**Background**
Teaching labs and robotics clubs often own a small robot arm with only a two-jaw gripper. They want a life-size five-digit robot hand with a powered wrist, so that students can study human-like grasping and handle everyday objects. Students will knock it about, and the lab will repair it with hand tools.

**Goals**
- Hold 300 g in a power grip, including objects of uneven shape. All four fingers should press without separate commands; finger gestures aren't needed.
- Move the thumb independently of the fingers, and across the palm.
- Close from a flat hand to a fist within 2.5 s.
- Roll the wrist through at least 80°, without moving the grip.
- Hold a grip for five minutes without overheating.
- Survive a knock on the backs of the fingers.
- Let a bystander cut all drives at the hand itself while its control stays awake.
- Let a lab replace a finger or a worn piece of its drive with hand tools.

**Constraints**
- Measure 165 to 205 mm from wrist to straight middle fingertip, and at most 300 mm from the arm's mounting face.
- Weigh no more than 600 g.
- Fit an ISO 9409-1-50-4-M6 flange: four M6 threads on a 50 mm circle, a 31.5 mm pilot and a 6 mm dowel.
- Run from an outside 6 V supply at no more than 28 W, with a serial line to the arm.
- Work indoors, dry, at 10 to 35 °C.
- Volume is 40 a year. Cost matters: this is a middle-priced product for school and club budgets.
- The maker is a small robotics firm. Its own shop and usual suppliers offer sheet metal work, casting, moulding, machining, gear cutting, several kinds of 3D printing, wood and rubber work, finishing and electronics assembly.

# The design

**What the hand must carry**

The payload weighs 0.3 × 9.81 = 2.9 N. Three cases matter:
- In a fist, the object lies about 45 mm out from the knuckles.
- On a flat, upturned hand it may rest on one fingertip, 75.5 mm from the middle knuckle: 0.22 N m against that joint's stop.
- With the arm level and the payload on a fingertip, it and about 250 g of hand bend the wrist with 2.9 × 0.2 + 2.5 × 0.08 = 0.8 N m.

**Decisions**

1. **Three drives, all in the cuff.** One servo closes the four fingers, one works the thumb and one rolls the wrist. A servo for each digit would allow gestures, but three more at 20.5 g bring 539 g to 600.5 g before their housings and spools. At 1.3 A each they also add 23 W at stall. Both limits rule that out. Cords carry the motion forward, so the fingers stay slim.

2. **One pull shared by four fingers.** A rigid crossbar would stop every finger when the first touched. Instead, a slider carries a bar that tilts 30° each way, with an idler at each end. Round each idler lies one tendon that serves two fingers. The idlers sit 13 mm from the middle, so the pairs' strokes can differ by 2 × 13 × sin 30° = 13 mm.

3. **A small spool for a strong pull.** The finger servo is limited to 0.4 N m for 2 s and to 0.2 N m after that. On a 4.6 mm core with 0.8 mm line the radius is 2.7 mm, so the line pulls 0.2 / 0.0027 = 74 N, or 18.5 N a finger.
   - I allow 30% for friction, which leaves 13 N, and 2 N for the return cord. At a 6.5 mm arm and 45 mm reach, each finger presses with 11 × 6.5 / 45 = 1.6 N. Four give 6.4 N against 2.9 N. The friction is an estimate still to be tested.
   - The 36 mm stroke takes 2.1 turns, more than the encoder can tell apart. An optical sensor in the palm therefore sees the slider at its open end.
   - Each spool runs in two ball bearings of its own, so the servo gives only torque.

4. **A thumb that swings before it curls.** Its spool has a 4 mm radius, so the whole stroke takes 325° and needs no home sensor. The line pulls 50 N on a drum of 8 mm radius at the thumb's base: 0.4 N m before friction. It then runs on to the two curling joints. The base has the longest arm and the weakest return cord, so it moves first, through 80° between stops.

5. **Lines through the middle of the wrist.** A servo on the roll axis would be simpler, but it blocks that path. A line 15 mm off the axis, with 30 mm of free length, would stretch by about 2.5 mm at 49° of roll and move the grip. So the servo sits 21.6 mm below, and both closing lines pass through a hollow hub.
   - Gears of 12 and 22 teeth, module 1.25, raise 1.1 N m at stall to about 1.8 N m after losses. I rate the wrist at 0.6 N m. The payload 60 mm off the axis needs 0.18 N m.
   - The wheel's teeth take 0.6 / 0.01375 = 44 N over a 7.5 mm face. With a form factor of 0.33 that is 14 MPa, and about 42 MPa at stall. That is close to the strength of sintered nylon, and software limits can't help when the hand jams: broken teeth would let the wrist drop its load. So the wheel is aluminium 6061-T6, which yields at about 240 MPa. Its teeth are milled from behind, since the two blocks that drive the fork stand in front of them.
   - The controller ends the roll at 49° each way, before the wheel's lug meets the cuff at 52°.
   - Two 6802 bearings, with centres 6 mm apart, take 800 / 6 = 133 N each from bending. The front one also takes the closing lines' thrust, up to 148 + 100 = 248 N. A nut draws their inner rings together until the play is gone.

6. **Rollers where the finger line turns down to the palm.** The line wraps 118° round each of two brass rollers. At the 148 N peak each bears 2 × 148 × sin 59° = 254 N. A PTFE-lined bush rated at 1.26 kN runs on a hardened pin held at both ends.

7. **A palm that gives way.** A knock on a fingertip's back only bends its joints, but one close to the knuckles would go straight into a rigid palm. I put a 4 mm rod across the palm. The finger plate folds up to 20° and the cords bring it back. Loads on the pads press it against the frame.

8. **Black cores in white shells.** Each finger link has a 12 × 11 mm core, whose fork turns on the tongue behind it with a 3 mm steel pin. A heel on the tongue stops the joint at straight. The shell covers the pin's ends. Tendons run outside on the pad side, and elastic cords on the back open the finger.

9. **Opening lines in sheaths.** They pass outside the wrist, so each sheath stands off in a bow that feeds the roll. A hollow screw on the hand's back takes up the slack of both finger lines.

10. **Processes for 40 a year.** Thirty-three different pieces are PA12, and moulds for them would never pay. Laser sintering makes their undercuts, cord ways and thin ears without supports. Holes that grip pins or bearings are printed 0.2 mm small and reamed. Metal goes where fits or loads demand it:
    - aluminium 6061 for spools, hub, wheel, bearing cap, pinion shaft, balance bar and rear ring;
    - brass for pinion, rollers, nut and adjuster;
    - steel for the hinge rod, pivot, wrist bolt and slider pin.

    The slider is milled from acetal.

11. **Bought parts and wiring.** Servos, bearings, idlers, bushes, dowel pins, liners, connectors, sensor and button are bought. One board under the cuff's top feeds all three servos through a transistor. The latching stop button switches that transistor off, while the logic stays on. The sensor's lead also runs through the hub, where the roll only twists it.

**Order of assembly**

1. Clean the prints, ream and drill them, and set the inserts.
2. Build the wrist bearings, hub and wheel in the cap, then screw the cap into the cuff and the board's tray to the cap.
3. Fit the wrist servo with its bracket and idlers, then the pinion, and grease its teeth.
4. Build both actuators, draw in their lines and set them into the cuff's sides.
5. Fit socket, button and board, then plug in the leads.
6. Draw the closing lines and the sensor's lead through the hub, and screw on the fork.
7. Build the palm, thumb and fingers; knot the cords and close the back cover.
8. Join the hand to the fork with its bolt and two tail screws, and set the lines.
9. Bolt the rear ring to the arm, slide the cuff on and fit three radial screws.

**Service**

- Once its cords are untied, one screw from the back frees a finger's root. The sleeves are bonded over the pins, so a broken finger is replaced whole.
- A new tendon is drawn in by the old one.
- A lab has no press, so the spools, fork, carrier, balance bar and the bearing cap with its hub are sold as spares with their bearings and rollers fitted.
- The two rollers in the palm frame turn on pressed pins, and the model has no way to free them by hand. That has to be worked out before release.
- The thumb's 22 mm pivot pin is pressed into the frame too, and the palm's hinge stands about 13 mm in front of it. The model doesn't yet show how a lab can draw this pin to replace the thumb; that needs a solution as well.

**Check against the brief**

| Target | Verdict |
|---|---|
| 300 g in a power grip | met by calculation if the object hangs in the fingers, 6.4 N against 2.9 N; held upright, it needs a friction coefficient of 2.9 / (2 × 6.4) = 0.23, to be tested |
| Uneven objects | met within 13 mm between the pairs |
| Thumb independent and across the palm | met, own drive, 80° swing |
| Fist in 2.5 s | met, 764° of spool at 420°/s is 1.8 s |
| Wrist roll 80° | met, 98° |
| Roll leaves the grip still | met in layout; sheath friction to be tested |
| Five-minute grip | to be tested; torque falls to 0.2 N m after 2 s |
| Knock on the fingers' backs | 20° of give; to be tested |
| Stop at the hand | met, the button cuts the motor rail of all three servos, and the controller is fed from ahead of that switch |
| Repair with hand tools | missed for the two rollers in the palm frame, which need a press; not shown for the thumb; met for whole fingers, cords and servos, and with fitted spares for the other bearings and rollers |
| 165 to 205 mm wrist to tip | met, 185.5 mm |
| 300 mm from the arm | met, 269.5 mm |
| 600 g | met as modelled, estimated at 539 g |
| 6 V, 28 W | met, 2 + 2 × 0.9 + 0.04 = 3.84 A, or 23 W, with the grip servos limited to 0.9 A; 27.8 W if all three stalled without that limit; the serial line has two of the supply socket's four pins |
| Arm's flange | met, four 6.4 mm holes and a 6 mm dowel hole on a 50 mm circle, with a 31.48 mm pilot |
| Indoors, 10 to 35 °C | to be tested; there are no seals |
| Middle price | not costed; quotes for 40 sets and a price limit from the buyer are still needed |

**Trade-offs and open points**

- No finger moves alone, and contact decides how each one curls.
- There are no brakes, so the stop button may let an object fall. That stays open: the buyer must say whether a falling 300 g object is acceptable, and if not, the finger drive needs a brake. The manual must bar hot, sharp and breakable loads. Without power the grip must also open by hand to free a trapped finger, which is still to be tried.
- The aluminium wheel weighs about 9 g more than a printed one, and costs more.
- The little finger has only two joints.

design.py (build123d, millimetres) builds the pieces and their assembly, and ends with product, the parts list, where each made piece names the folder of its shop programs. Its other words: bodies: what moves as one, the first standing still; joins: how the copies of a body hold; joints: a tree, each at 0 in the pose drawn; stops: copies that meet at the end of a range; couples: gears, screws, belts and cables; cables: drawn only; order: each copy with the way it comes from, and how far; show: about six seconds of the product at work; stands: false if it is held, hung or bolted down; mounted: what a wall, door or bench holds; part_of: the larger machine; yearly: how many are made in a year; spec: the ratings, loads, sizes and flows of such a product; drives: what moves each axis; tools: tool points with their payload. Part 1 of 4:

FILE: design.py
"""Printed five-digit robot hand: tendon-driven fingers and thumb, hinged palm, geared wrist, cuff with two actuators."""
import functools
import math
from collections import namedtuple

from build123d import *

# x runs along the cuff from its front rim, y toward the thumb, z out of the palm; heights count from the cuff's axis.

# Allowances
PLAY = 0.3  # between printed faces that move
SEAT = 0.1  # a side, where printed pieces are pushed together or bonded
PIN_D = 3  # ISO 2338 dowels
REAMED, DRILLED = -0.03, 0.2  # on the diameter, as finished: a hole that grips its pin or bearing, and one that turns on its pin
STOCK = 0.2  # a reamed hole in nylon is drawn as it is printed, so much under its finished size
TIGHT, FREE = STOCK - REAMED, DRILLED - 0.05  # as printed: a gripping hole under its pin (2.77, then reamed to 2.97), a turning one over it
TAP_PILOT, TAP_CLEAR, TAP_RECESS = 1.7, 2.4, 4.8  # for 2.2 thread-forming screws
M2_CLEAR, M2_RECESS = 2.4, 4.4
M3_CLEAR, M3_RECESS = 3.4, 6.2
SUNK_D, SUNK_H = 6.72, 1.66  # countersink for ISO 10642 M3
M3_INSERT_D, M3_INSERT_L = 4, 4
M4_INSERT_D, M4_INSERT_L = 5, 6
CORD_D, LINE_D, LINER_D, SHEATH_D = 1.6, 0.8, 1.6, 1.8  # outside cords, braided UHMWPE drive lines, their PTFE liners and sheaths
CORD_HOLE, KNOT_D = 2.2, 3.8
LEAD_D, WIRE_D, SLEEVE_D = 1.6, 1.3, 2.8  # the sensor's lead, single wires, and the lead's sleeve
BEARING_683, BEARING_MR128 = (3, 4.3, 7, 3), (8, 9.1, 12, 2.5)  # bore, over the inner ring, outside, width
IDLER_D, IDLER_W, IDLER_GROOVE = 12, 4, 10  # V-groove ball bearings

# Digits: a black core in a white shell. A link's x runs from its pin toward the tip, its z to the pad.
Digit = namedtuple("Digit", "width height tongue pad_r back_r")
FINGER = Digit(12, 11, 6.4, 1, 2.4)
THUMB = Digit(16, 14, 9.4, 3, 3)
SKIN = 1.6
HEEL_DROP = 3.8  # the tongue's heel is the stop at straight
BASE_L, MIDDLE_L, THUMB_L, ROOT_L = 29, 20.5, 24.5, 14
KNUCKLE_CHEEK, CHEEK, CHEEK_R = 4, 5.6, 3  # how far a sleeve reaches back over its pin
SWING_R = 8.2  # room for a cheek round its pin
BASE_BRIDGE, MIDDLE_BRIDGE, THUMB_BRIDGE = 6.2, 6, 5.4  # where a sleeve's bridge over the pad begins
LOBE_R, THUMB_LOBE_R = 4.2, 5  # a tip shell's cheek
EYE_X, EYE_L, EYE_W, EYE_Z = 20.6, 2.4, 4.8, 6.8  # the tendon's eye on a base core
ELASTIC_Y, ELASTIC_Z, ELASTIC_HOLE = 4.2, -7.5, 2.1  # return cords lie in grooves along a finger's back
GUIDE_X, GUIDE_R = (9.8, 12.4), 1.9  # and pass an eye on each sleeve
FACET = (-1.6, 1.6, 1.6)  # a sleeve's flank turns in toward the back: from what height, how far, and the corner's radius
CREASE, CREASE_RISE, CREASE_SLOPE = -14, 1.3, 0.22  # so does a fingertip's: from what angle, how much higher each mm toward the end, and how steeply
ROOT_SCREW_X, ROOT_STEP = -10, (-9.2, 1.8)  # the plate holds the tendon's liner over the root's lowered end
NOSE_L, NOSE_W, NOSE_H = 14.5, 8, 6.4  # the tip core's end
TIP_KNOT_D, TIP_KNOT_WAY = 5.6, Vector(3, 0, -12)  # a tendon's stopper knot has a pocket to itself, which opens on the nail's side
TIP_LOOP_R = {FINGER: 4, THUMB: 5.6}  # the return cord needs no knot there: it turns round the tip's core
TIP_EDGE, NOTCH_W, NOTCH_X = 6.2, 5, 10.5  # where a tip shell's pad begins, and the tendon's notch in it
# Tip shells: x, half width, back, pad, fullness; then the depth of the round end
LONG_TIP = ([(-5, 7.7, -7.2, 7.2, 5), (5, 7.8, -7.2, 7.3, 4.2), (13, 7.7, -5.6, 7.2, 2.7), (20, 7.7, -5.4, 7.2, 2.3), (26, 7.7, -6.2, 6, 2.2)], 12)
SHORT_TIP = ([(-5, 7.7, -7.2, 7.2, 5), (5, 7.8, -7.2, 7.3, 4.2), (12, 7.8, -6, 7.2, 2.7), (18, 7.9, -6, 7.2, 2.3), (23.5, 7.9, -7, 6, 2.2)], 11)
THUMB_TIP = ([(-5.5, 9.7, -8.7, 8.7, 3.6), (5, 9.9, -8.8, 9, 3.3), (13, 9.8, -8.6, 9, 2.6), (21, 9.6, -8.6, 8.4, 2.3), (28, 9.4, -9, 7, 2.2)], 16)
Finger = namedtuple("Finger", "knuckle splay lengths angles")
FINGERS = {"index": Finger((-106.5, 36.5, -9.5), 2, (BASE_L, MIDDLE_L), (16, 12, 10)),
           "middle": Finger((-110, 6, -12), 0, (BASE_L, MIDDLE_L), (12, 10, 14)),
           "ring": Finger((-104.5, -19, -13), -1, (BASE_L, MIDDLE_L), (9, 21, 14)),
           "little": Finger((-97.5, -40.5, -12.5), -4, (MIDDLE_L,), (12, 29))}
FINGER_BEND = 90

# Thumb
THUMB_KNUCKLE, THUMB_YAW, THUMB_PITCH, THUMB_ROLL = (-60.5, 41.5, 22.5), 26, 13, -80
THUMB_ANGLES = (12, 12)
THUMB_BENDS = (70, 75)
THUMB_SWING = (-12, 68)
THUMB_GROOVE_W, THUMB_GROOVE_Z = 1.6, 5.2  # the tendon runs under the sleeve
PIVOT, PIVOT_RISE = (-57, 21, -2.6), 15  # front end and slope of the thumb's base axis
PIVOT_L, PIVOT_R, PIVOT_LUG = 22, 3.5, 3.5
SADDLE_Y, SWING_LUG = 1, (5.5, 2.8, 7)  # a lug beside the drum meets the saddle's inner face when the thumb is across: its front, thickness and reach
FLANGE_AT, FLANGE_SLOPE, FLANGE_T = (-70, 0, 1.2), 5, 2.2
# Dome on the flange: x from the tab's edge, y0, y1, height, lean toward the outside
DOME = [(5.5, 30, 37, 2, 0.1), (8, 25.5, 42.5, 14, 0.15), (12.5, 21, 46, 25, 0.2), (19, 17.5, 48, 30, 0.25), (28, 15, 47.5, 26.5, 0.25),
        (41, 16, 42.5, 21, 0.22), (51, 19, 37.5, 17, 0.15), (56.5, 21, 33.5, 10, 0.1), (59.5, 23, 29.5, 2, 0.1)]
DOME_WALL, DOME_N, MOUTH_D, MOUTH_X0 = 1.8, 2.5, 26, -3
MOUTH_BROW = [(-9.3, -4), (-9.6, 0.4, 8), (-12.6, 4.2, 6), (-16.6, 6.6)]  # over the thumb the mouth's rim stands square to the skin: x and z from the knuckle
DOME_BLEND, DOME_FLARE, FLANGE_EDGE_R = 1.8, [(0, 1), (2, 0.45), (5, 0.12), (9, 0)], 0.7  # the dome blends into its flange: how far, and the share of it at each angle
FLANGE_EDGE = [(5.2, 24), (12, 18), (23, 12.5), (35, 12.4), (47, 16), (60.5, 19.8)], [(60.5, 31), (52, 39), (41, 44.5), (28, 49.5), (17, 50.5), (8, 47), (0, 41)]
DOME_SCREW, DOME_SEAT_Z, DOME_SEAT_T = (-40.5, 33.5), 21, 2
DOME_KEY = (2.1, 3.3, 1.5, -29)  # two cheeks clock the dome on its core: inner and outer face, height, heading
SHEATH_STOP, SHEATH_STOP_YAW, SHEATH_STOP_PITCH, SHEATH_STOP_ROLL = (-41, 50.2, 27.3), 18, 12, 55  # where the thumb's sheath ends on the dome
SHEATH_BARREL, SHEATH_STEM = (3.6, 4), (2.4, 7.5)
THUMB_GUIDE = (13, -4.4, -9.9)  # two eyes on the sleeve's back keep the return cords there
TAB, TAB_HOLES, SMALL_HOLE = [(0, 20.5), (4.6, 20.5)], [(2.8, 31), (2.4, 23)], 2

# Palm hinge
HINGE_X, HINGE_Y, HINGE_Z = -75, -1, -7
BARREL_R, BARREL_L, HINGE_EYE_L, BARREL_GAP = 4.8, 16.4, 8, 0.4
HINGE_L = 3 * HINGE_EYE_L + 4 * BARREL_L + 6 * BARREL_GAP
ROD_D, ROD_L, ROD_CHAMFER = 4, 88, 0.4
HINGE_BEND = 20
GROOVE_R, GROOVE_W, STRAP_Z = 2.9, 4.4, (5.1, 6.5)
EYE_FOOT, EYE_FOOT_W = (-4.8, 1.8, -6.8), 5.4  # front, rear and sole of an eye's foot
EYE_YS = [HINGE_Y + k * (HINGE_L - HINGE_EYE_L) / 2 for k in (-1, 0, 1)]
BARREL_YS = [HINGE_Y + s * ((HINGE_EYE_L + BARREL_L) / 2 + BARREL_GAP + k * (BARREL_L + BARREL_GAP)) for s, k in ((-1, 1), (-1, 0), (1, 0), (1, 1))]
BARREL_PANEL, KNUCKLE_GROOVE_Y = (-4, 1.2, 5.8, 0.3), 1.8  # a sunken panel on each barrel: front, rear, half length, depth; two fine grooves round the middle knuckle
BARREL_KEY, BARREL_SCREW_Z, BARREL_SCREW_X = (1, 12, -4, -2.6), -0.8, -4.3
SEAM_X = HINGE_X - 6

# Finger plate
MOUTH_BACK, MOUTH_Y = 9.6, 8.1  # room for each knuckle
# Sections ahead of the seam: how far, the near and far edge, then top and back at each finger, and the valleys' tops between them
PLATE = [(0, -47.5, 45, (-3.8, -3.8, -3.8, -3.8), (-21.5, -24, -24, -21.8), (-3.8, -3.8, -3.8)),
         (9, -48.4, 44.8, (-4.7, -4.4, -3.8, -2.9), (-20.8, -23, -23.3, -19.5), (-5.4, -4.9, -4.4)),
         (18, -48.8, 44.8, (-6.5, -5.8, -4.1, -1.6), (-20.6, -21.6, -21.5, -17.8), (-9.5, -8.2, -7.6)),
         (27, -49, 45, (-9, -8, -5.2, -1), (-20.6, -21.2, -20.2, -17.6), (-14, -13.5, -13.5))]
WEB_FRONT, WEB_LEAN = [(-99.5, -52), (-99.5, -30), (-106.5, -24), (-106.5, -6), (-112, 0), (-112, 12), (-107.5, 21.5, 12), (-110, 31), (-110, 50)], 0.5

# Palm frame: x, y0, y1, back, fullness
PALM = [(SEAM_X, -47.5, 45, -24, 3.8), (-68, -47.5, 44.5, -24, 3), (-56, -46, 42, -24, 2.4), (-40, -42, 38, -24, 2.2), (-25, -35.5, 33, -24, 2.3), (-9.2, -26.5, 27.5, -23.5, 2.6)]
PALM_TOP, PALM_SLOPE, PALM_WAIST, PALM_EDGE_R, SLOT_EDGE_R = (-68, -1.5), 5, -8, 1.5, 0.6
BEAM_Z, WALL_X, WALL_T = -12.3, -67.6, 3
BRACE_Z, SHOULDER_Z, BRACE_NOTCH = -5.4, -7.6, (0.5, 2.5)
RIB_Y, RIB_TOP, RIB_SLOT = (-10.2, -4.2), 9, (-39, -29, -3.2, -0.4)
BRACE_HOLES = [(-61.5, 0), (-64.4, -8), (-64.4, -16.5)]
BRACE_WINDOW = [(-62.5, -4.4, 1.5), (-49.5, -5, 1.2), (-61.8, -17, 1.5)]
RAIL_SLOTS = [[(-55.5, -35.4, 1.2), (-39, -32.4, 1.2), (-38.5, -39, 1.2), (-55, -43.4, 1.2)],
              [(-36, -32, 1.2), (-21.5, -28, 1.2), (-22, -31.8, 1.2), (-36, -36.8, 1.2)]]
BOLT_X, BOLT_Z, BOLT_D, BOLT_HOLE, BOLT_HEAD = -23.5, -6, 4.9, 5, (6.5, 3)
BOLT_Y, BOLT_SHANK, BOLT_THREAD, BOLT_SLOT = -31.5, 50, 6, (1, 1.5)
BOLT_WINDOW = (-26.5, 2.2)  # where its hole meets the bay, the wall is opened square: from what y, and half the height
# Where each finger's return cord enters the palm's back: x, y
ANCHORS = {"index": (-79.6, 30.5), "middle": (-79.6, 4.6), "ring": (-79.6, -22.5), "little": (-60, -41.5)}
ANCHOR_L, ANCHOR_DEPTH, ANCHOR_POCKET = 6.4, 3, 4.6
# Lower deck. A bar on a slider carries two idlers, and round each lies the tendon of two fingers, so all four pull alike until the bar meets its stops
CARRIER_Z, SKIRT_X, SKIRT_T, DECK_Z, DECK_END, DECK_Y = (-11, -9), -31, 1, -18.4, -13.5, 20.3
DECK = [(WALL_X + WALL_T, -31, 3), (-54, -31, 3), (-43, -DECK_Y), (DECK_END, -DECK_Y, 1), (DECK_END, DECK_Y, 1), (-43, DECK_Y), (-54, 28, 3), (WALL_X + WALL_T, 28, 3)]
COVER = [(-70, -34, 4), (-54, -33), (-42, -27), (-34, -26.4), (DECK_END, -21.2, 1), (DECK_END, 21.2, 1), (-34, 26.2), (-42, 26.6), (-54, 30), (-70, 31, 4)]
COVER_SCREWS = [(-38, -23.2), (-38, 23.2), (-66.6, 13)]
CARRIER_SCREWS = [BRACE_HOLES[0], (-45, -6)]
SENSOR_AT, SENSOR_Z, SENSOR_D, SENSOR_L = (-54.6, 0), -10.8, 5, 4.7  # over the slider's pin when the hand is open
SLIDER_L, SLIDER_W, SLIDER_NECK, SLIDER_H, SLIDER_FOOT = 12, 10, 7, 3.1, 1.3
SLIDER_X, SLIDER_OPEN, SLIDER_TRAVEL = -51.5, 4, 36
MAIN_ARM, MAIN_TILT, BAR_W, BAR_T, BAR_HOLE, BAR_PIN_L = 13, 30, 7, 2.5, PIN_D + 0.1, 8
BAR_PIN_OUT = 2  # the idlers' pins stand out under the bar and run in two lanes of the cover, whose inner walls stop its tilt
MAIN_Z = DECK_Z + PLAY
TRACK_Z, TENDON_Z = MAIN_Z - SLIDER_H - 2 * SEAT, MAIN_Z + BAR_T + PLAY + IDLER_W / 2
# A guard on the bar floors each idler and rings its rear, closer than the tendon is thick, so that a slack tendon stays in its groove
GUARD_R, GUARD_WALL, GUARD_SPAN, GUARD_BRIDGE = IDLER_D / 2 + 1, 1, (-70, 52), 5  # the ring's bore and wall, its ends from straight behind, and half the bridge over the bar
INNER_Y, OUTER_Y = (MAIN_ARM + s * (IDLER_GROOVE + CORD_D + 0.2) / 2 for s in (-1, 1))
# The outer tendons turn sideways round an upright ball bearing, then up to their hinge eyes round a slanting one
ROLLER_R, CROSS_X, CROSS_YS, ROLLER_SLANT, ROLLER_PIN_L = (BEARING_683[2] + CORD_D) / 2, -63.5, (40.2, -42.2), 45, 10
DECK_ROLLERS = [Pos(CROSS_X + ROLLER_R, s * (OUTER_Y + ROLLER_R), TENDON_Z) for s in (1, -1)]
SIDE_ROLLERS = [Pos(CROSS_X, y - math.copysign(ROLLER_R, y), TENDON_Z) * Rot(0, ROLLER_SLANT, 0) * Pos(-ROLLER_R, 0, 0) for y in CROSS_YS]
TENDON_LINER, THUMB_LINER, LINER_BEND = (2, 3), (1, 2), 6  # PTFE tubes: bore and outside
LINER_LIP = (1.5, 0.9)  # bore and length of the lip that a liner stops on, so that its line can't drag it along
GROMMET_AT, WELL_AT = (-55.5, -19.5), (-56, 13.5)  # two rings on the carrier
CARRIER_RIBS = [(-50, -24, 20), (-47.2, -22, -10)]  # front, and both ends

# Wrist
ROLL_Z, ROLL = 6, 49
FORK_X, FORK_Y, FORK_Z = (-9, -0.8), 22, (-15.8, 13.5)
FORK_SCOOP, FORK_SEAM = (15, 3.4, 1.6), (11, 0.5, 0.3)  # its top is scooped round the wheel: half width, length, depth; a seam on each flank: height, width, depth
FORK_WAIST, FORK_SOLE = -9, 16.5  # the fork narrows to a sole, and the palm's tail is screwed to it
TAIL_SCREW, TAIL_T = (-5.2, 12), 3
LUG_X, LUG_Z, LUG_R, LUG_BOTTOM = -17.5, 1.5, 7.8, -9.8
LUG_YS = [(-21, RIB_Y[0] - PLAY), (RIB_Y[1] + PLAY, 10)]
LUG_BAY_Y = -22.9
KEY_X, KEY_Y, KEY_Z, KEY_R = -4.5, (8, 18), (-9, 2.4), 2.4  # two blocks on the gear drive the fork
FORK_SCREW, FORK_TAP = (14.5, -1.2), (4, 5.5)  # its place, and the depths of thread and hole in the wheel
# The fingers' closing line runs from the roll axis down to the tendons' level over two grooved rollers, each on a PTFE-lined bush and a hardened pin
# The bush is a wrapped one for 1.26 kN, sold oversize for an H7 seat
WRAPPED_BUSH_BORE = 3  # shaft diameter
WRAPPED_BUSH_OD = 4.5  # housing bore
WRAPPED_BUSH_L = 3  # length
WRAPPED_BUSH_WALL = 0.75  # wall thickness
WRAPPED_BUSH_CH = 0.5  # length of the 20 degree lead-in outside
LINE_ROLLER_D, LINE_ROLLER_ROOT, LINE_ROLLER_GROOVE, LINE_ROLLER_CHAMFER = 10.6, 9.4, 1.3, 0.2
LINE_ROLLER_R = (LINE_ROLLER_ROOT + LINE_D) / 2
LINE_ROLLERS = [(-7, ROLL_Z - LINE_ROLLER_R), (-13.6, TENDON_Z + LINE_ROLLER_R)]
LINE_PIN_D, LINE_PIN_L = 2.99, 15.8  # a needle roller of the smallest sort, which is the f7 that the bush wants
LINE_PIN_WAY, LINE_PIN_WALL = PIN_D + 0.2, 1.2  # each pin goes in through a hole, and a bead on the fork's front backs the upper one
KEEL_X, KEEL_Y, KEEL_Z = -18.5, (LUG_YS[0][1], LUG_YS[1][1]), (-10.8, -3.5)  # a keel joins the lugs under the palm's rib, and holds the lower pin at both ends
# The sensor's lead runs through the hub, where the roll only twists it, and on in a groove between wheel and fork to the fork's flank
LEAD_X, LEAD_WAY, LEAD_GROOVE = -3.4, [(-1.6, 5.2), (-12, 0), (-23.2, 0)], LEAD_D + 0.4
LEAD_DROP = (27.8, ROLL_Z - 2.8)  # behind the hub it turns down through a slot in the servo's bracket
MODULE, GEAR_TEETH, PINION_TEETH, GEAR_SHIFT, PINION_SHIFT, BACKLASH = 1.25, 22, 12, 0.2, 0.1, 0.2
PINION_Z = ROLL_Z - 21.6
GEAR_X, GEAR_LAND_D = (-0.4, 8.1), 24
PINION_X = (GEAR_X[0] + 1, GEAR_X[1])  # the wheel's two blocks pass in front of it
RIM_ANGLE = 98  # above, a smooth rim takes the place of the wheel's teeth, which are milled from behind. The pinion stays 108 deg or more from the top, and meshes over its whole 7.5
ROLL_LUG_X, ROLL_LUG_R, ROLL_LUG_Y = 4.5, 18.2, 3.44  # at 52 deg it meets the cuff's two upper bosses
HUB_D, HUB_BORE, HUB_X, HUB_COLLAR, HUB_CHAMFER = 15.006, 7.5, (3.2, 22), 17.6, 0.4  # k5 in the bearings
HUB_SCREWS, HUB_SCREW_X, HUB_TAP = [(y, z) for y in (-4.8, 4.8) for z in (-3.6, 3.6)], 1.7, (4.2, 5)
BEARING_BIG, BEARING_SMALL = (15, 17.9, 24, 5), (6, 8.2, 13, 5)  # 6802 and 686: bore, over the inner ring, outside, width
CAP_X, CAP_T, CAP_END, CAP_LIP, CAP_LEAD_IN = 8.5, 4, 19.5, 1, 0.3
# Half of the cap's outline, from the top down: y, z, radius
CAP_HALF = [(5, 19.4, 4), (7, 18.4, 4), (17, 18.4, 2), (22, 12.2, 2), (22, 7.5, 3), (20.7, 4.5, 4), (20.7, -0.8, 3), (19.6, -3.3, 4), (19.6, -15.8, 2), (14, -20.8, 4), (4.5, -24.3, 6)]
CAP_OUTLINE, CAP_STEP_R = CAP_HALF + [(-y, z, r) for y, z, r in CAP_HALF[::-1]], 3.2
CAP_BORES = {BEARING_BIG: BEARING_BIG[2] - 0.02, BEARING_SMALL: BEARING_SMALL[2] - 0.01}  # in aluminium they grip to nearly 70 K above the room
# The outer rings bear on the cap's lip, and a nut draws the inner ones together until the play is gone, so that the pair works back to back
NUT_THREAD, NUT_PITCH, NUT_FLATS, NUT_NOSE, HUB_THREAD_L = 15, 0.5, 18, 0.5, 3.5
CAP_SCREW_R, CAP_SCREW_ANGLES = 22, (58, 130, -130, -58)
LEG_Y, LEG_Z, LEG_END = 17, 1.2, 26
BRACKET_X = (35, 39)
SERVO_W, SERVO_L, SERVO_H, SERVO_AXIS, SERVO_SINK = 20, 34, 23, 9.5, 2
SERVO_HOLES = [(y, z) for y in (-8, 8) for z in (-7.5, 22.5)]
HORN_D, HORN_T, HORN_PCD = 16, 3, 12
SHAFT_D, SHAFT_FLATS, SHAFT_FLANGE_T, SHAFT_CHAMFER, SHAFT_FILLET = 6, 4.4, 2.5, 0.3, 0.5  # the pinion sits on a square
PINION_WEB, PINION_SQUARE = 2.4, SHAFT_FLATS + 0.05
IDLER_X, IDLER_Y, IDLER_ZS, SHELF_Z, IDLER_SCREW_L = 28.5, 6.3, (9.5, 7), (-3, 4.2), 16
POST_D, ROOF_Z, TIE_Y = 5.4, (11.9, 14.5), (12.7, 15.4)  # each idler stands between two posts, under a roof
POST_Z, IDLER_SCREW_END = min(IDLER_ZS) - IDLER_W / 2, ROOF_Z[1] - IDLER_SCREW_L  # a spacer lifts the higher idler, which leaves a way to the servo's screw
IDLERS = [Pos(IDLER_X, s * IDLER_Y, z) for s, z in zip((-1, 1), IDLER_ZS)]

# Cuff
CUFF_L, CUFF_R, CUFF_WALL = 84, (28, 32), 3
TOP_WINDOW_X, TOP_WINDOW_ANGLE = (7, 19), 56
SIDE_WINDOW_ANGLE, WINDOW_BEVEL = 36, 0.7
GUSSET_X, GUSSET_W = (1, 4), 13  # the bosses in the cuff's mouth flare into its rim
SIDE_WINDOW = [(46, -9, 1), (60, -9, 2), (66, -3.8, 2), (66, 8, 1), (55.5, 8, 1), (55.5, 0.5, 1.5), (46, 0.5, 1)]
# The rear ring is bolted to the arm first, and the cuff slides onto it; three uneven screws let it go on one way only
RING_T, RING_FLANGE, RING_D, RING_BORE, RING_RECESS, RING_CHAMFER = 9, 2.8, 59, 24, 38, 0.5
RING_SCREW_X, RING_SCREW_ANGLES = 78.5, (45, 135, 225)
# ISO 9409-1-50-4-M6: a 31.5 pilot, and holes on a 50 circle for the arm's 6 dowel and its four ISO 7380 M6 x 10
MOUNT_PCD, MOUNT_HOLE, MOUNT_RECESS, MOUNT_PILOT, MOUNT_DOWEL, MOUNT_DOWEL_ANGLE = 50, 6.4, 11, (31.48, 4), 6, 315
SOCKET_X, SOCKET_ANGLE, SOCKET_SEAT_R, SOCKET_HOLE, SOCKET_PANEL, SOCKET_BOSS = 67.2, 117, 28.7, 12.2, 2.6, 17.6  # GX12, in the side of the cuff
STOP_X, STOP_ANGLE, STOP_SEAT_R, STOP_HOLE = 68, 150, 30.5, 7.2
FITTING_X, FITTING_ANGLE, FITTING_R, FITTING_D, FITTING_L, FITTING_BORE_Z, FITTING_SOCKET = 1, -107, 31.9, 7, 9.6, 0.6, 4.2

# Actuators
POD_X, POD_ANGLE, POD_R = 33, 74, 33
POD_D, POD_BORE, POD_L, POD_FRONT, LID_T, LID_SPIGOT = 28, 24.6, 24.5, 5.8, 1.5, 2
POD_NOSE_D, POD_NOSE_L, POD_NOSE_BOSS = 12.8, 10, (7.4, 0.9)
POD_SEAMS, POD_SEAM = (1.7, 3.1), 0.3  # two fine rings behind the front face
POD_RECESS, POD_RIBS, POD_NOTCH = (0.8, 7.2, 9.4), range(-60, 61, 15), (3.4, 3.6)  # depth and radii of the ribbed ring round the nose; notches in the rear rim
POD_VENT_Y, POD_VENT_D, POD_VENT_MOUTH = 9.8, 2.4, (4.2, 1.6)
POD_EAR, POD_EAR_R, POD_EAR_T = (10, -18.5), 3.2, 6
GRIP_X, GRIP_W, GRIP_Z, GRIP_BOSS = (6, 9.5, 33.5), 12, (-17, 6), 11.6  # its boss, its body and its rear end
GRIP_EAR_X, GRIP_EAR_W, GRIP_EAR_Z, GRIP_HOLES = (13.8, 15.4), 9, (-21.5, 10.5), (-19.25, 8.25)
SPLINE_TEETH, SPLINE_D, SPLINE_L, SPLINE_PLAY = 25, (4.5, 4.95), 3, 0.04
# Each spool runs in two ball bearings of its own, so the servo gives only torque
SPOOL_X, SPOOL_SEATS, SPOOL_SHOULDERS = (-8.8, 5.8), (-6, 3.1), (4, 8.8)  # its ends; where the bearings stop, and on what diameters
SPOOL_GROOVES, SPOOL_GROOVE_W, SPOOL_RIM, SPOOL_D, LINE_HOLE = (-5.1, -1.1), 3.4, 0.6, (7.5, 10), 1.2  # the opening line's groove, then the closing line's; each takes four turns
SPOOL_BORE, SPOOL_BORE_X = 2.8, -4.6  # each line goes in at its groove's rear wall, and its knot lies in this bore
SPOOL_CORE, THUMB_SPOOL_CORE = 4.6, 7.2  # the thumb's whole stroke takes under one turn, so its servo always knows where it is

# Board and tray
BOARD_X, BOARD_Z, BOARD_T = (9.5, 76), 19.6, 1.2
BOARD_W, TONGUE_W, TONGUE_END = 28, 17, 24
TRAY_X, TRAY_Y, TRAY_Z, TRAY_T, TRAY_SCREW = (9, 23.5), 14.4, 18.4, 1.6, (14, 11.4)
BOARD_CLIP_X, BOARD_CLIP_Y, BOARD_CLIP_SCREW, BOARD_LUG = (72.5, 74, 77.4), 12.8, (14.2, 23.2), (11.9, 21.3)  # a clip holds the board's rear end, on two lugs outside the sockets' tails
# JST sockets: x, y, poles, pitch, and the side that the plug comes from (0: the socket hangs under the board).
# The servos' three have one pin-out; the sensor's is of a finer series, so that its plug and theirs can't be swapped
Socket = namedtuple("Socket", "x y poles pitch side")
SOCKETS = {"supply": Socket(64.5, 0, 6, 2.5, 0), "finger motor": Socket(52, -4, 3, 2, -1), "thumb motor": Socket(52, 4, 3, 2, 1),
           "sensor": Socket(71, -8.5, 3, 1.5, 0), "stop": Socket(71, 0, 2, 2, 0), "servo": Socket(71, 8.5, 3, 2, 0)}
SOCKET_TAIL, SOCKET_ROW, SOCKET_PINS = 3.4, 0.5, {1.5: (0.5, 0.73), 2: (0.5, 0.75), 2.5: (0.64, 0.95)}  # the hanging sockets' solder tails: length, offset, and by pitch their size and hole

LIFT = Pos(0, 0, CUFF_R[1])
ADD, CUT, KEEP = Mode.ADD, Mode.SUBTRACT, Mode.INTERSECT


# Features
def outline(plane, corners):
    """A face through corners (u, v) or (u, v, radius)."""
    face = Face(Wire.make_polygon([c[:2] for c in corners]))
    for u, v, *radius in corners:
        if radius:
            face = face.fillet_2d(radius[0], [min(face.vertices(), key=lambda p: math.hypot(p.X - u, p.Y - v))])
    return plane.location * face


def rectangle(u0, u1, v0, v1, *radius):
    return [(u0, v0, *radius), (u1, v0, *radius), (u1, v1, *radius), (u0, v1, *radius)]


def prism(plane, corners, start, end, mode=ADD):
    """An outline on the plane, extruded along its normal from start to end."""
    extrude(outline(plane.offset(start), corners), amount=abs(end - start), dir=plane.z_dir * math.copysign(1, end - start), mode=mode)


def side(corners, y0, y1, mode=ADD, at=Location()):
    prism(Plane(at * Plane.XZ.location), corners, -y0, -y1, mode)


def plan(corners, z0, z1, mode=ADD, at=Location()):
    prism(Plane(at), corners, z0, z1, mode)


def across(corners, x0, x1, mode=ADD, at=Location()):
    prism(Plane(at * Plane.YZ.location), corners, x0, x1, mode)


def block(x0, x1, y0, y1, z0, z1, mode=ADD, at=Location()):
    plan(rectangle(x0, x1, y0, y1), z0, z1, mode, at)


def boss(start, end, d, mode=ADD, at=Location(), end_d=None):
    """A cylinder, or with end_d a cone, from one point to another."""
    way = Vector(end) - Vector(start)
    foot = Plane(start, z_dir=way)
    add(at * (Solid.make_cone(d / 2, end_d / 2, way.length, foot) if end_d else Solid.make_cylinder(d / 2, way.length, foot)), mode=mode)


def hole(start, end, d, at=Location(), end_d=None):
    boss(start, end, d, CUT, at, end_d)


def turned(corners, axis=Axis.Z, mode=ADD):
    """Corners (radius, height) revolved about z, or (x, radius) about x."""
    revolve(outline(Plane.XZ, corners), axis, mode=mode)


def hose(corners, radius, d, mode=ADD, at=Location()):
    """A round section swept through the corners, each bent to the radius."""
    with BuildLine(mode=Mode.PRIVATE) as line:
        FilletPolyline(*corners, radius=radius)
    path = line.wire()
    add(at * Solid.sweep(Face(Wire.make_circle(d / 2, Plane(path @ 0, z_dir=path % 0))), path), mode=mode)


def polar(radius, angle):
    """y and z at an angle from the top, toward the thumb's side."""
    return radius * math.sin(math.radians(angle)), radius * math.cos(math.radians(angle))


def spot(place, x=0, y=0, z=0):
    return (place * Pos(x, y, z)).position


def along(way, share):
    start, end = map(Vector, way)
    return start + (end - start) * share


def short_of(corners, distance):
    """So far before the start of a way."""
    return along(corners[:2], -distance / math.dist(*corners[:2]))


def facing(point, way, x_dir=None):
    return Plane(point, z_dir=way, x_dir=x_dir).location


def superellipse(n, turn):
    c, s = math.cos(math.radians(turn)), math.sin(math.radians(turn))
    scale = (abs(c) ** n + abs(s) ** n) ** (-1 / n)
    return c * scale, s * scale


def between(rows, x):
    """The row at x, on a smooth curve through the given ones."""
    k = max(0, min(len(rows) - 2, sum(row[0] <= x for row in rows) - 1))
    before, a, b, after = rows[max(k - 1, 0)], rows[k], rows[k + 1], rows[min(k + 2, len(rows) - 1)]
    step = b[0] - a[0]
    t = (x - a[0]) / step
    return [(1 + 2 * t) * (1 - t) ** 2 * q + t * t * (3 - 2 * t) * r + step * t * (1 - t) * ((1 - t) * (r - p) / (b[0] - before[0]) - t * (s - q) / (after[0] - a[0]))
            for p, q, r, s in zip(before, a, b, after)]


def ring_of(points):
    return Wire([Edge.make_spline(points, periodic=True, parameters=list(range(len(points) + 1)))])


def cuff_radius(x):
    return CUFF_R[0] + (CUFF_R[1] - CUFF_R[0]) * x / CUFF_L


def palm_top(x):
    return PALM_TOP[1] + (x - PALM_TOP[0]) * math.tan(math.radians(PALM_SLOPE))


# Where the links lie
def chain(root, lengths, angles):
    """The root's place, then each link's."""
    places = [root]
    for length, angle in zip((0, *lengths), angles):
        places.append(places[-1] * Pos(length, 0, 0) * Rot(0, -angle, 0))
    return places


LINKS = {name: chain(Pos(f.knuckle) * Rot(0, 0, 180 - f.splay), f.lengths, f.angles) for name, f in FINGERS.items()}
THUMB_LINKS = chain(Pos(THUMB_KNUCKLE) * Rot(0, 0, 180 - THUMB_YAW) * Rot(0, -THUMB_PITCH, 0) * Rot(THUMB_ROLL, 0, 0) * Rot(0, THUMB_ANGLES[0], 0), (THUMB_L,), THUMB_ANGLES)
PIVOT_AT = Pos(PIVOT) * Rot(0, -PIVOT_RISE, 0)
SHEATH_STOP_AT = Pos(SHEATH_STOP) * Rot(0, 0, 180 - SHEATH_STOP_YAW) * Rot(0, -SHEATH_STOP_PITCH, 0) * Rot(SHEATH_STOP_ROLL, 0, 0)
DOME_KEY_AT = Pos(*DOME_SCREW, DOME_SEAT_Z) * Rot(0, 0, DOME_KEY[3])
FLANGE = Pos(FLANGE_AT) * Rot(0, -FLANGE_SLOPE, 0)
PODS = [Rot(s * POD_ANGLE, 0, 0) * Pos(POD_X, 0, POD_R) for s in (1, -1)]  # the fingers', then the thumb's
POD_EARS = [spot(pod, 0, s * POD_EAR[0], POD_EAR[1]) for pod in PODS for s in (1, -1)]
STOP_AT = Rot(-STOP_ANGLE, 0, 0) * Pos(STOP_X, 0, STOP_SEAT_R)
SOCKET_AT = Rot(-SOCKET_ANGLE, 0, 0) * Pos(SOCKET_X, 0, SOCKET_SEAT_R)
FITTING_AT = Rot(-FITTING_ANGLE, 0, 0) * Pos(FITTING_X, 0, FITTING_R)


# Digits
def section(size, grow=0):
    """A core's section, or one that stands so far outside it."""
    y, z = size.width / 2 + grow, size.height / 2 + grow
    return [(-y, -z, size.back_r + grow), (y, -z, size.back_r + grow), (y, z, size.pad_r + grow), (-y, z, size.pad_r + grow)]


def shoulder(size):
    return size.height / 2 + PLAY


def add_tongue(size, x, at=Location()):
    """A round tongue about the pin at x, with the heel that stops the next link just past straight."""
    r, reach, y = size.height / 2, shoulder(size) - PLAY / 2, size.tongue / 2
    side([(x - shoulder(size), -r), (x + r / 2, -r), (x + reach, -HEEL_DROP), (x + reach, 0), (x, r), (x - shoulder(size), r)], -y, y, at=at)
    boss((x, -y, 0), (x, y, 0), size.height, at=at)
    hole((x, -y, 0), (x, y, 0), PIN_D + FREE, at)


def add_fork(size, end, sleeved=True):
    """A core's body up to end, with two round ears about the pin at the origin. The ears' square backs stop a sleeve."""
    r, y = size.height / 2, size.width / 2
    block(0, end, -y, y, -r, r)
    boss((0, -y, 0), (0, y, 0), size.height)
    across(section(size), -r, end, KEEP)
    chamfer(faces().sort_by(Axis.X)[-1].edges(), 0.4)
    if sleeved:
        block(r / 2, shoulder(size), -y, y, -r, 0)
    block(-r, shoulder(size), -size.tongue / 2 - PLAY, size.tongue / 2 + PLAY, -r, r, CUT)
    hole((0, -y, 0), (0, y, 0), PIN_D - TIGHT)
    for s in (1, -1):  # lead-in for the pin
        hole((0, s * y, 0), (0, s * (y - 0.3), 0), PIN_D + 0.6, end_d=PIN_D - TIGHT)


def make_finger_root():
    with BuildPart() as root:
        across(section(FINGER), -ROOT_L, -shoulder(FINGER))
        add_tongue(FINGER, 0)
        block(-ROOT_L, ROOT_STEP[0], -FINGER.width, FINGER.width, ROOT_STEP[1], FINGER.height, CUT)
        side([(ROOT_STEP[0], 4), (-1, FINGER.height / 2), (ROOT_STEP[0], FINGER.height / 2)], -CORD_HOLE / 2, CORD_HOLE / 2, CUT)  # the tendon's groove
        hole((ROOT_SCREW_X, 0, -FINGER.height / 2), (ROOT_SCREW_X, 0, 0), TAP_PILOT)
    return root.part


def make_base_core():
    with BuildPart() as core:
        add_fork(FINGER, BASE_L - shoulder(FINGER))
        add_tongue(FINGER, BASE_L)
        x, y = EYE_L / 2 + SEAT / 2, EYE_W / 2 + SEAT / 2
        block(EYE_X - x, EYE_X + x, -y, y, 0, FINGER.height, CUT)  # the tendon eye's seat
    return core.part


def make_tendon_eye():
    x, y = EYE_L / 2, EYE_W / 2
    with BuildPart() as eye:
        across([(-y, 0, 0.5), (y, 0, 0.5), (y, EYE_Z + y - 0.1, 2.2), (-y, EYE_Z + y - 0.1, 2.2)], -x, x)
        hole((-x, 0, EYE_Z), (x, 0, EYE_Z), CORD_HOLE)
        for s in (1, -1):
            hole((s * x, 0, EYE_Z), (s * (x - 0.8), 0, EYE_Z), CORD_HOLE + 0.7, end_d=CORD_HOLE)
    return eye.part


def make_middle_core():
    with BuildPart() as core:
        add_fork(FINGER, MIDDLE_L - shoulder(FINGER))
        add_tongue(FINGER, MIDDLE_L)
    return core.part


def make_thumb_core():
    with BuildPart() as core:
        add_fork(THUMB, THUMB_L - shoulder(THUMB))
        add_tongue(THUMB, THUMB_L)
        block(0, 2 * THUMB_L, -THUMB_GROOVE_W / 2, THUMB_GROOVE_W / 2, THUMB_GROOVE_Z, THUMB.height, CUT)
    return core.part


def tendon_way(size):
    """The tendon's hole through a tip, from the pad's side to the middle of its knot."""
    return [(4, 0, 7), (8.6, 0, 1.6), (13.4, 0, -0.6)] if size is FINGER else [(5, 0, 7), (10, 0, 1.2), (13.8, 0, -0.8)]


def elastic_way(size):
    """The return cord's loop through a tip, in and out at its back."""
    leg = [(1.3, ELASTIC_Y, -7.3), (8.7, ELASTIC_Y, -3.6)] if size is FINGER else [(7, 7.5, -10.5), (10, 3.6, -4.1)]
    return [(x, -y, z) for x, y, z in leg] + leg[::-1]


def add_cord_holes(size):
    *_, knot = tendon = tendon_way(size)
    way_d, knot_d, loop_d = (CORD_HOLE, TIP_KNOT_D, ELASTIC_HOLE) if size is FINGER else (LINE_D + 0.6, KNOT_D, CORD_HOLE)
    hose(tendon, LINER_BEND, way_d, CUT)
    pocket = Plane(knot, x_dir=(0, 1, 0), z_dir=TIP_KNOT_WAY).location
    revolve(pocket * outline(Plane.XZ, [(0, -knot_d / 2), (knot_d / 2, -knot_d / 2, knot_d / 2 - 0.6), (knot_d / 2, TIP_KNOT_WAY.length), (0, TIP_KNOT_WAY.length)]), Axis(knot, TIP_KNOT_WAY), mode=CUT)
    hose(elastic_way(size), TIP_LOOP_R[size], loop_d, CUT)


def tip_core(size):
    with BuildPart() as core:
        body_end = shoulder(size) + 2
        add_fork(size, body_end, sleeved=False)
        across(rectangle(-NOSE_W / 2, NOSE_W / 2, -NOSE_H / 2, NOSE_H / 2, 2), body_end, NOSE_L)
        if size is FINGER:
            plan(rectangle(shoulder(size), NOTCH_X - 2 * SEAT, 2 * SEAT - NOTCH_W / 2, NOTCH_W / 2 - 2 * SEAT, 2.2), 0, size.height / 2)  # the tendon pulls on this horn
            for s in (1, -1):  # the return cord passes over two bevels
                side([(0, -6.8), (body_end, -2.3), (body_end, -6.8)], s * (ELASTIC_Y - 1.4), s * size.width, CUT)
        add_cord_holes(size)
    return core.part


def make_tip_core():
    return tip_core(FINGER)


def make_thumb_tip_core():
    return tip_core(THUMB)


def add_sleeve(size, length, cheek, front, bridge, swing):
    """A sleeve with cheeks over its pin. front: the corners of its far end, from the back to the pad; swing: the room round the next pin."""
    y, z, inner = size.width / 2 + SEAT + SKIN, size.height / 2 + SEAT + SKIN, size.width / 2 + SEAT
    (crease, inset, corner), pad = FACET, section(size, SEAT + SKIN)[2:]
    across([(-y, crease), (inset - y, -z, corner), (y - inset, -z, corner), (y, crease), *pad] if size is FINGER else section(size, SEAT + SKIN), -CHEEK, length)
    side([(-cheek, z, CHEEK_R), (-cheek, -z, CHEEK_R + 1), *((length + u, v * z, *r) for u, v, *r in front)], -y, y, KEEP)
    across(section(size, SEAT), -CHEEK, length, CUT)
    plan(rectangle(-2 * CHEEK, bridge, -inner - SEAT, inner + SEAT, 1 if size is FINGER else 4), 0, z, CUT)
    block(-2 * CHEEK, shoulder(size), -inner - SEAT, inner + SEAT, -z, 0, CUT)
    hole((length, -y, 0), (length, y, 0), 2 * swing)


def add_cord_ways(length, radius=22, depth=0.6):
    """The bridge is hollowed for the tendon, and the back grooved for the return cords."""
    z = FINGER.height / 2 + SEAT + SKIN + radius - depth
    hole((0, 0, z), (length, 0, z), 2 * radius)
    for y in (-ELASTIC_Y, ELASTIC_Y):
        across([(y - GUIDE_R, -6), (y - GUIDE_R, ELASTIC_Z - GUIDE_R, GUIDE_R - 0.1), (y + GUIDE_R, ELASTIC_Z - GUIDE_R, GUIDE_R - 0.1), (y + GUIDE_R, -6)], *GUIDE_X)
        hole((0, y, ELASTIC_Z), (length, y, ELASTIC_Z), ELASTIC_HOLE)


def make_base_sleeve():
    with BuildPart() as sleeve:
        add_sleeve(FINGER, BASE_L, KNUCKLE_CHEEK, [(-6, -1), (-6, 0.65), (-11.5, 0.65), (-14, 1)], BASE_BRIDGE, SWING_R)
        add_cord_ways(BASE_L)
    return sleeve.part


def make_middle_sleeve():
    with BuildPart() as sleeve:
        add_sleeve(FINGER, MIDDLE_L, CHEEK, [(-2.8, -1), (-7.8, 1, 1.5)], MIDDLE_BRIDGE, shoulder(FINGER))
        add_cord_ways(MIDDLE_L)
    return sleeve.part


def make_thumb_sleeve():
    with BuildPart() as sleeve:
        add_sleeve(THUMB, THUMB_L, KNUCKLE_CHEEK, [(-3.6, -1), (-8.4, 1, 2)], THUMB_BRIDGE, shoulder(THUMB))
        x, _, z = THUMB_GUIDE
        for y in (THUMB_GUIDE[1], -THUMB_GUIDE[1]):
            across([(y - 2.2, z + 2), (y - 2.2, z - 2.2, 2), (y + 2.2, z - 2.2, 2), (y + 2.2, z + 2)], x - 1.5, x + 1.5)
            hole((x - 1.5, y, z), (x + 1.5, y, z), CORD_HOLE + 0.1)
    return sleeve.part


def tip_skin(rows, depth, creased):
    """A smooth loft through the rows, drawn in to a round end."""
    first, last, rings = rows[0][0], rows[-1][0] - depth, []
    stations = [(first + (last - first) * k / 9, 1) for k in range(9)] + [(last + depth * math.sin(t), math.cos(t)) for t in map(math.radians, range(0, 90, 12))]
    for x, size in stations:
        _, half, z0, z1, n = between(rows, x)
        at = lambda u, v: (x, size * half * u, (z0 + z1) / 2 + size * (z1 - z0) / 2 * v)
        if creased:
            crease = CREASE + CREASE_RISE * x
            pad, nail = ([superellipse(n, start + span * k / 12) for k in range(13)] for start, span in ((crease, 180 - 2 * crease), (180 - crease, 180 + 2 * crease)))
            nail = [(u * (1 + CREASE_SLOPE * (v - pad[0][1])), v) for u, v in nail]
            rings.append(Wire([Edge.make_spline([at(*p) for p in side_of], parameters=list(range(13))) for side_of in (pad, nail)]))
        else:
            rings.append(ring_of([at(*superellipse(n, t)) for t in range(-90, 270, 15)]))
    return Solid.make_loft(rings)


def tip_shell(size, form, lobe):
    y, z, inner, body_end = size.width / 2 + 2 * SKIN, size.height / 2 + 2 * SKIN, size.width / 2 + 2 * SEAT, shoulder(size) + 2
    with BuildPart() as shell:
        add(tip_skin(*form, creased=size is FINGER))
        with BuildSketch(Plane.XZ):  # cheeks over the pin, slanting up to the pad and down to the nail
            Circle(lobe)
            Polygon((-0.4 * lobe, -0.91 * lobe), (shoulder(size) + 2.5, -z - 1), (2 * NOSE_L + 5, -z), (2 * NOSE_L + 5, z), (TIP_EDGE + 1.5, z), (-0.5 * lobe, 0.86 * lobe), align=None)
        extrude(amount=y, both=True, mode=KEEP)
        across(section(size, SEAT), 0, body_end + SEAT, CUT)
        across(rectangle(-NOSE_W / 2 - PLAY, NOSE_W / 2 + PLAY, -NOSE_H / 2 - PLAY, NOSE_H / 2 + PLAY, 2), body_end, NOSE_L + 0.5, CUT)
        plan(rectangle(-3 * lobe, TIP_EDGE, -inner, inner, 2 if size is FINGER else 5), 0, z, CUT)
        plan(rectangle(-3 * lobe, shoulder(size) + 0.2, -inner, inner, 2), -z, 0, CUT)
        add_cord_holes(size)
        if size is FINGER:
            plan(rectangle(0, NOTCH_X, -NOTCH_W / 2, NOTCH_W / 2, 2.4), 0, z, CUT)
    return shell.part


def make_long_fingertip():
    return tip_shell(FINGER, LONG_TIP, LOBE_R)


def make_short_fingertip():
    return tip_shell(FINGER, SHORT_TIP, LOBE_R)


def make_thumb_tip():
    return tip_shell(THUMB, THUMB_TIP, THUMB_LOBE_R)


# Thumb base
def dome(wall=0):
    """The dome on its flange, or with a wall the room in it."""
    first, last, rings = DOME[0][0], DOME[-1][0], []
    for k in range(17):
        t = (k / 16 + 2 * math.sin(k * math.pi / 32) ** 2) / 3
        _, y0, y1, high, lean = between(DOME, first + (last - first) * t)
        x = first + 1.3 * wall + (last - first - 2.6 * wall) * t
        mid, half, high = (y0 + y1) / 2, (y1 - y0) / 2 - wall * 1.1, high * (1 - wall / 15) if high < 16 else high - wall * 1.1
        flare = {a: share * DOME_BLEND * high / 30 * (not wall) for low, share in DOME_FLARE for a in (low, 180 - low)}
        angles = sorted({*flare, *range(15, 180, 15)})
        arch = [(x, mid + (half + flare.get(a, 0)) * u + lean * high * v, high * v - 0.5) for a in angles for u, v in [superellipse(DOME_N, a)]]
        foot = Wire.make_polygon([arch[-1], (x, arch[-1][1], -3 - wall), (x, arch[0][1], -3 - wall), arch[0]], close=False)
        rings.append(Wire([Edge.make_spline(arch, parameters=angles), *foot.edges()]))
    return Solid.make_loft(rings)

# The closing line swings the base by a drum, then runs through a liner to the knuckle. Its arm there is the longest of the three,
# and the base's return cord the weakest, so the thumb swings across before it curls
DRUM_X, DRUM_W, DRUM_R, DRUM_SPAN, DRUM_TAIL_R, DRUM_GROOVE = 12.5, 3, 8, (163, 222), 3.5, (1.2, 0.7)
DRUM_TAIL = polar(DRUM_R - DRUM_TAIL_R, DRUM_SPAN[1])
THUMB_IDLER = PIVOT_AT * Pos(DRUM_X + (IDLER_GROOVE + LINE_D) / 2, 11, -DRUM_R)
# A fence rings that idler more closely than the line is thick, so that a slack line stays in the groove
FENCE_R, FENCE_WALL, FENCE_FOOT, FENCE_SPAN = IDLER_D / 2 + 0.5, 1.6, (-7.5, -3.5), (25, 180)  # its bore and wall, its underside inside and outside, and its ends from the rear
DRUM_EXIT = spot(PIVOT_AT * Pos(DRUM_X, *DRUM_TAIL), 0, *polar(DRUM_TAIL_R, 305))
BASE_LINER = [spot(PIVOT_AT, 11.4, 2.6, 10.4), spot(THUMB_LINKS[0], -13.6, 0, 4.7), spot(THUMB_LINKS[0], -8.6, 0, 5.7)]
THUMB_ARM = [(0.5, -2.5), (16, 10), (16, 17), (9, 17), (2.5, 2), (0.5, 2)]  # from the barrel up into the dome
THUMB_COLLAR, THUMB_RIBS = (-12.4, -10, 6.6), (-80, -52, -24, 24, 52, 80)  # a ribbed collar fills the dome's mouth
# The cord that swings the base open is knotted behind the core and in the frame's back: both ends of each hole
BASE_CORD_D, BASE_CORD_HOLE = 1.2, 1.6
BASE_CORD_CORE = (spot(PIVOT_AT, 6.6, 12.5, 10), spot(PIVOT_AT, 18, 12.5, 13.5))
BASE_CORD_FRAME = (Vector(-57.5, 34.4, SHOULDER_Z), Vector(-57.5, 34.4, -14))
THUMB_CORE_WAY = [(10, -5.5, -11), (0, 0, -25)]  # the base core goes into the dome from below


def make_thumb_dome():
    hand = FLANGE.inverse()
    knuckle, (x, y), (inner, outer) = hand * THUMB_LINKS[0], DOME_SCREW, FLANGE_EDGE
    with BuildPart() as shell:
        with BuildSketch():
            with BuildLine():
                Polyline(outer[-1], *TAB, inner[0])
                Spline(*inner)
                Line(inner[-1], outer[0])
                Spline(*outer)
            make_face()
        extrude(amount=-FLANGE_T)
        fillet(shell.faces().sort_by(Axis.Z)[-1].edges().filter_by(GeomType.BSPLINE), FLANGE_EDGE_R)
        add(dome())
        block(-10, 70, 0, 70, -20, -FLANGE_T, CUT)
        with BuildPart(mode=CUT):  # the screw's boss hangs from the roof
            add(dome(DOME_WALL))
            hole((x, y, DOME_SEAT_Z), (x, y, 40), 7.5, hand)
        for s in (1, -1):
            block(-1.6, 1.6, s * DOME_KEY[0], s * DOME_KEY[1], -DOME_KEY[2], 0, at=hand * DOME_KEY_AT)
        stem, deep = SHEATH_STEM
        boss((0, 0, -deep), (0, 0, 2.2 - deep), 5, at=hand * SHEATH_STOP_AT)
        plan(rectangle(-stem / 2 - SEAT, stem / 2 + SEAT, -stem / 2 - SEAT, stem / 2 + SEAT), -deep, 0, CUT, hand * SHEATH_STOP_AT)
        hole((x, y, DOME_SEAT_Z + DOME_SEAT_T), (x, y, 40), TAP_RECESS, hand)
        hole((x, y, DOME_SEAT_Z), (x, y, 40), TAP_CLEAR, hand)
        hole((-6.2, 0, 0), (20, 0, 0), MOUTH_D, knuckle)
        plan([(-1, 0), (-8.5, -15), (5, -15), (5, 0)], -20, 0, CUT, knuckle)  # its upper rim is cut back
        with BuildPart(mode=CUT):  # the mouth is scooped on the pad's side
            boss((MOUTH_X0, 0, MOUTH_BROW[0][1]), (MOUTH_X0, 0, 30), MOUTH_D + 0.4, at=knuckle)
            side([(-MOUTH_D, MOUTH_BROW[0][1]), *MOUTH_BROW, (-MOUTH_D, MOUTH_BROW[-1][1])], -MOUTH_D, 0, CUT, knuckle)
        hole((-1, 0, 0), (PIVOT_L + 1, 0, 0), 2 * (PIVOT_R + PLAY), hand * PIVOT_AT)
        plan(rectangle(DRUM_X - DRUM_W / 2 - PLAY, DRUM_X + DRUM_W / 2 + PLAY, -6.6, 0), -4, 1, CUT, hand * PIVOT_AT)  # room for the drum and its line
        hole(DRUM_EXIT, BASE_LINER[0], LINE_D + 1, hand)
        for u, v in TAB_HOLES:
            hole((u, v, -FLANGE_T), (u, v, 0), SMALL_HOLE)
    return shell.part


def make_sheath_stop():
    """The sheath ends here, so that the wrist's roll can't move the thumb."""
    (d, length), (stem, deep) = SHEATH_BARREL, SHEATH_STEM
    with BuildPart() as stop:
        plan(rectangle(-stem / 2, stem / 2, -stem / 2, stem / 2), -deep, 0)
        boss((-length / 2, 0, 0), (length / 2, 0, 0), d)
        hole((-length / 2, 0, 0), (length / 2, 0, 0), LINE_D + 0.3)
        hole((-length / 2, 0, 0), (length / 8, 0, 0), SHEATH_D + 0.2)
    return stop.part


def add_drum(x0, x1, out):
    """The drum's outline, so far outside the line's middle."""
    (a0, a1), big, small = DRUM_SPAN, DRUM_R + out, DRUM_TAIL_R + out
    rim = [Vector(x0, *polar(big, a)) for a in (a0, 180, a1)]
    tail = [Vector(x0, *DRUM_TAIL) + Vector(0, *polar(small, a)) for a in (270, 330)]
    edges = [Edge.make_three_point_arc(*rim), Edge.make_three_point_arc(rim[-1], *tail), *Wire.make_polygon([tail[-1], (x0, 0, 2), (x0, 2.5, 0), rim[0]], close=False).edges()]
    extrude(PIVOT_AT * Face(Wire(edges)), amount=x1 - x0, dir=spot(PIVOT_AT, 1) - PIVOT_AT.position)


def make_thumb_base_core():
    knuckle, (x, y) = THUMB_LINKS[0], DOME_SCREW
    first, last, half = PIVOT_LUG + PLAY, PIVOT_L - PIVOT_LUG - PLAY, THUMB.tongue / 2
    with BuildPart() as core:
        boss((first, 0, 0), (last, 0, 0), 2 * PIVOT_R, at=PIVOT_AT)
        add_drum(DRUM_X - DRUM_W / 2, DRUM_X + DRUM_W / 2, -LINE_D / 2)
        for s in (1, -1):
            add_drum(DRUM_X + s * DRUM_GROOVE[0] / 2, DRUM_X + s * DRUM_W / 2, DRUM_GROOVE[1] - LINE_D / 2)
        front, thick, reach = SWING_LUG
        across(rectangle(SADDLE_Y - thick, SADDLE_Y, -reach, 0, 0.5), front, DRUM_X - DRUM_W / 2, at=PIVOT_AT * Rot(-THUMB_SWING[1], 0, 0))
        across(THUMB_ARM, first + 3, last - 0.5, at=PIVOT_AT)
        block(-18, -shoulder(THUMB), -half, half, -THUMB.height / 2, THUMB.height / 2 - 3, at=knuckle)
        for s in (1, -1):  # room for the next link's ears and cheeks
            hole((0, s * half, 0), (0, s * THUMB.width, 0), 2 * (SWING_R + 1.5), knuckle)
        add_tongue(THUMB, 0, knuckle)
        x0, x1, r = THUMB_COLLAR
        boss((x0, 0, 0), (x1, 0, 0), 2 * r, at=knuckle)
        block(x0, x1, -2 * r, -half, -r, 0, CUT, knuckle)  # under the dome's roof the collar gives way to the screw's boss
        for angle in THUMB_RIBS:
            across([(-1, r - 1), (1, r - 1), (0.5, r + 1.3), (-0.5, r + 1.3)], x0, x1, at=knuckle * Rot(angle, 0, 0))
        hose([short_of(BASE_LINER, LINER_LIP[1]), *BASE_LINER[1:]], LINER_BEND, THUMB_LINER[1] + 1.8)
        across([(1, 2), (3.6, 10.6), (8.2, 19.6), (11, 17), (3, 2)], DRUM_X - 3, DRUM_X - 0.6, at=PIVOT_AT)  # a web under the liner
        boss((x, y, DOME_SEAT_Z - 9), (x, y, DOME_SEAT_Z), 7.5)
        hole((x, y, DOME_SEAT_Z), (x, y, 40), 20)
        hole((x, y, DOME_SEAT_Z - 6), (x, y, DOME_SEAT_Z), TAP_PILOT)
        for s in (1, -1):
            block(-6, 6, s * (DOME_KEY[0] - SEAT), s * (DOME_KEY[1] + 0.8), -DOME_KEY[2] - PLAY, 0, CUT, DOME_KEY_AT)
        hole(*BASE_CORD_CORE, BASE_CORD_HOLE)
        block(-8.6, 12, -THUMB_GROOVE_W / 2, THUMB_GROOVE_W / 2, THUMB_GROOVE_Z, THUMB.height, CUT, knuckle)
        hose(BASE_LINER, LINER_BEND, THUMB_LINER[1], CUT)
        hole(short_of(BASE_LINER, -0.5), short_of(BASE_LINER, 2), LINER_LIP[0])
        hole((0, 0, 0), (PIVOT_L, 0, 0), PIN_D + FREE, PIVOT_AT)
    return core.part


# Palm hinge, each piece about the rod
def make_hinge_barrel():
    r, y, front = BARREL_R, BARREL_L / 2, SEAM_X - HINGE_X
    deep, wide, low, high = BARREL_KEY
    with BuildPart() as barrel:
        side([(front, -r + 0.4), (r, -r + 0.4, 4), (r, r - 0.6, 2.8), (front, r - 0.6, 1.2)], -y, y)
        chamfer(barrel.faces().filter_by(Axis.Y).edges(), 0.7)
        x0, x1, half, sunk = BARREL_PANEL
        plan(rectangle(x0, x1, -half, half, 0.8), r - 0.6 - sunk, r, CUT)
        block(front - deep, front, -wide / 2, wide / 2, low, high)
        hole((0, -y, 0), (0, y, 0), ROD_D + FREE)
        hole((r, 0, BARREL_SCREW_Z), (BARREL_SCREW_X, 0, BARREL_SCREW_Z), TAP_RECESS)
        hole((0, 0, BARREL_SCREW_Z), (front - deep, 0, BARREL_SCREW_Z), TAP_CLEAR)
    return barrel.part


def add_knuckle(crown):
    """A knuckle of the hinge on its foot. Its slanted front stops the finger plate."""
    y, (front, rear, sole) = HINGE_EYE_L / 2, EYE_FOOT
    boss((0, -y, 0), (0, y, 0), 2 * BARREL_R)
    side([(3, 0), *crown, (-2.6, 3.4), (-5.8, 2.9), (-5.8, 0), (-4, -2)], -y, y)
    block(front, rear, -EYE_FOOT_W / 2, EYE_FOOT_W / 2, sole, -1)
    block(-20, SEAM_X - HINGE_X, -y, y, -10, 10, CUT, Rot(0, HINGE_BEND, 0))


def add_knuckle_holes():
    y, (front, rear, sole) = HINGE_EYE_L / 2, EYE_FOOT
    hole((0, -y, 0), (0, y, 0), ROD_D - TIGHT)
    for s in (1, -1):
        hole((0, s * y, 0), (0, s * (y - 0.4), 0), ROD_D + 0.8, end_d=ROD_D - TIGHT)
    hole(((front + rear) / 2 - 1.2, 0, sole), ((front + rear) / 2 - 1.2, 0, sole + 5), TAP_PILOT)


def make_hinge_eye():
    """At each end of the hinge, with a groove for a tendon and a strap over it."""
    y, rear = HINGE_EYE_L / 2, EYE_FOOT[1]
    with BuildPart() as eye:
        add_knuckle([(3, STRAP_Z[1], 1.2), (-2.6, STRAP_Z[1], 0.6)])
        side([(-7, -0.5), (0, -0.5), (rear, -3), (rear, -7), (7, -7), (7, STRAP_Z[0]), (-2.7, STRAP_Z[0], 1.2), (-2.7, 8), (-7, 8)], -GROOVE_W / 2, GROOVE_W / 2, CUT)
        boss((0, -y, 0), (0, y, 0), 2 * GROOVE_R)
        add_knuckle_holes()
    return eye.part
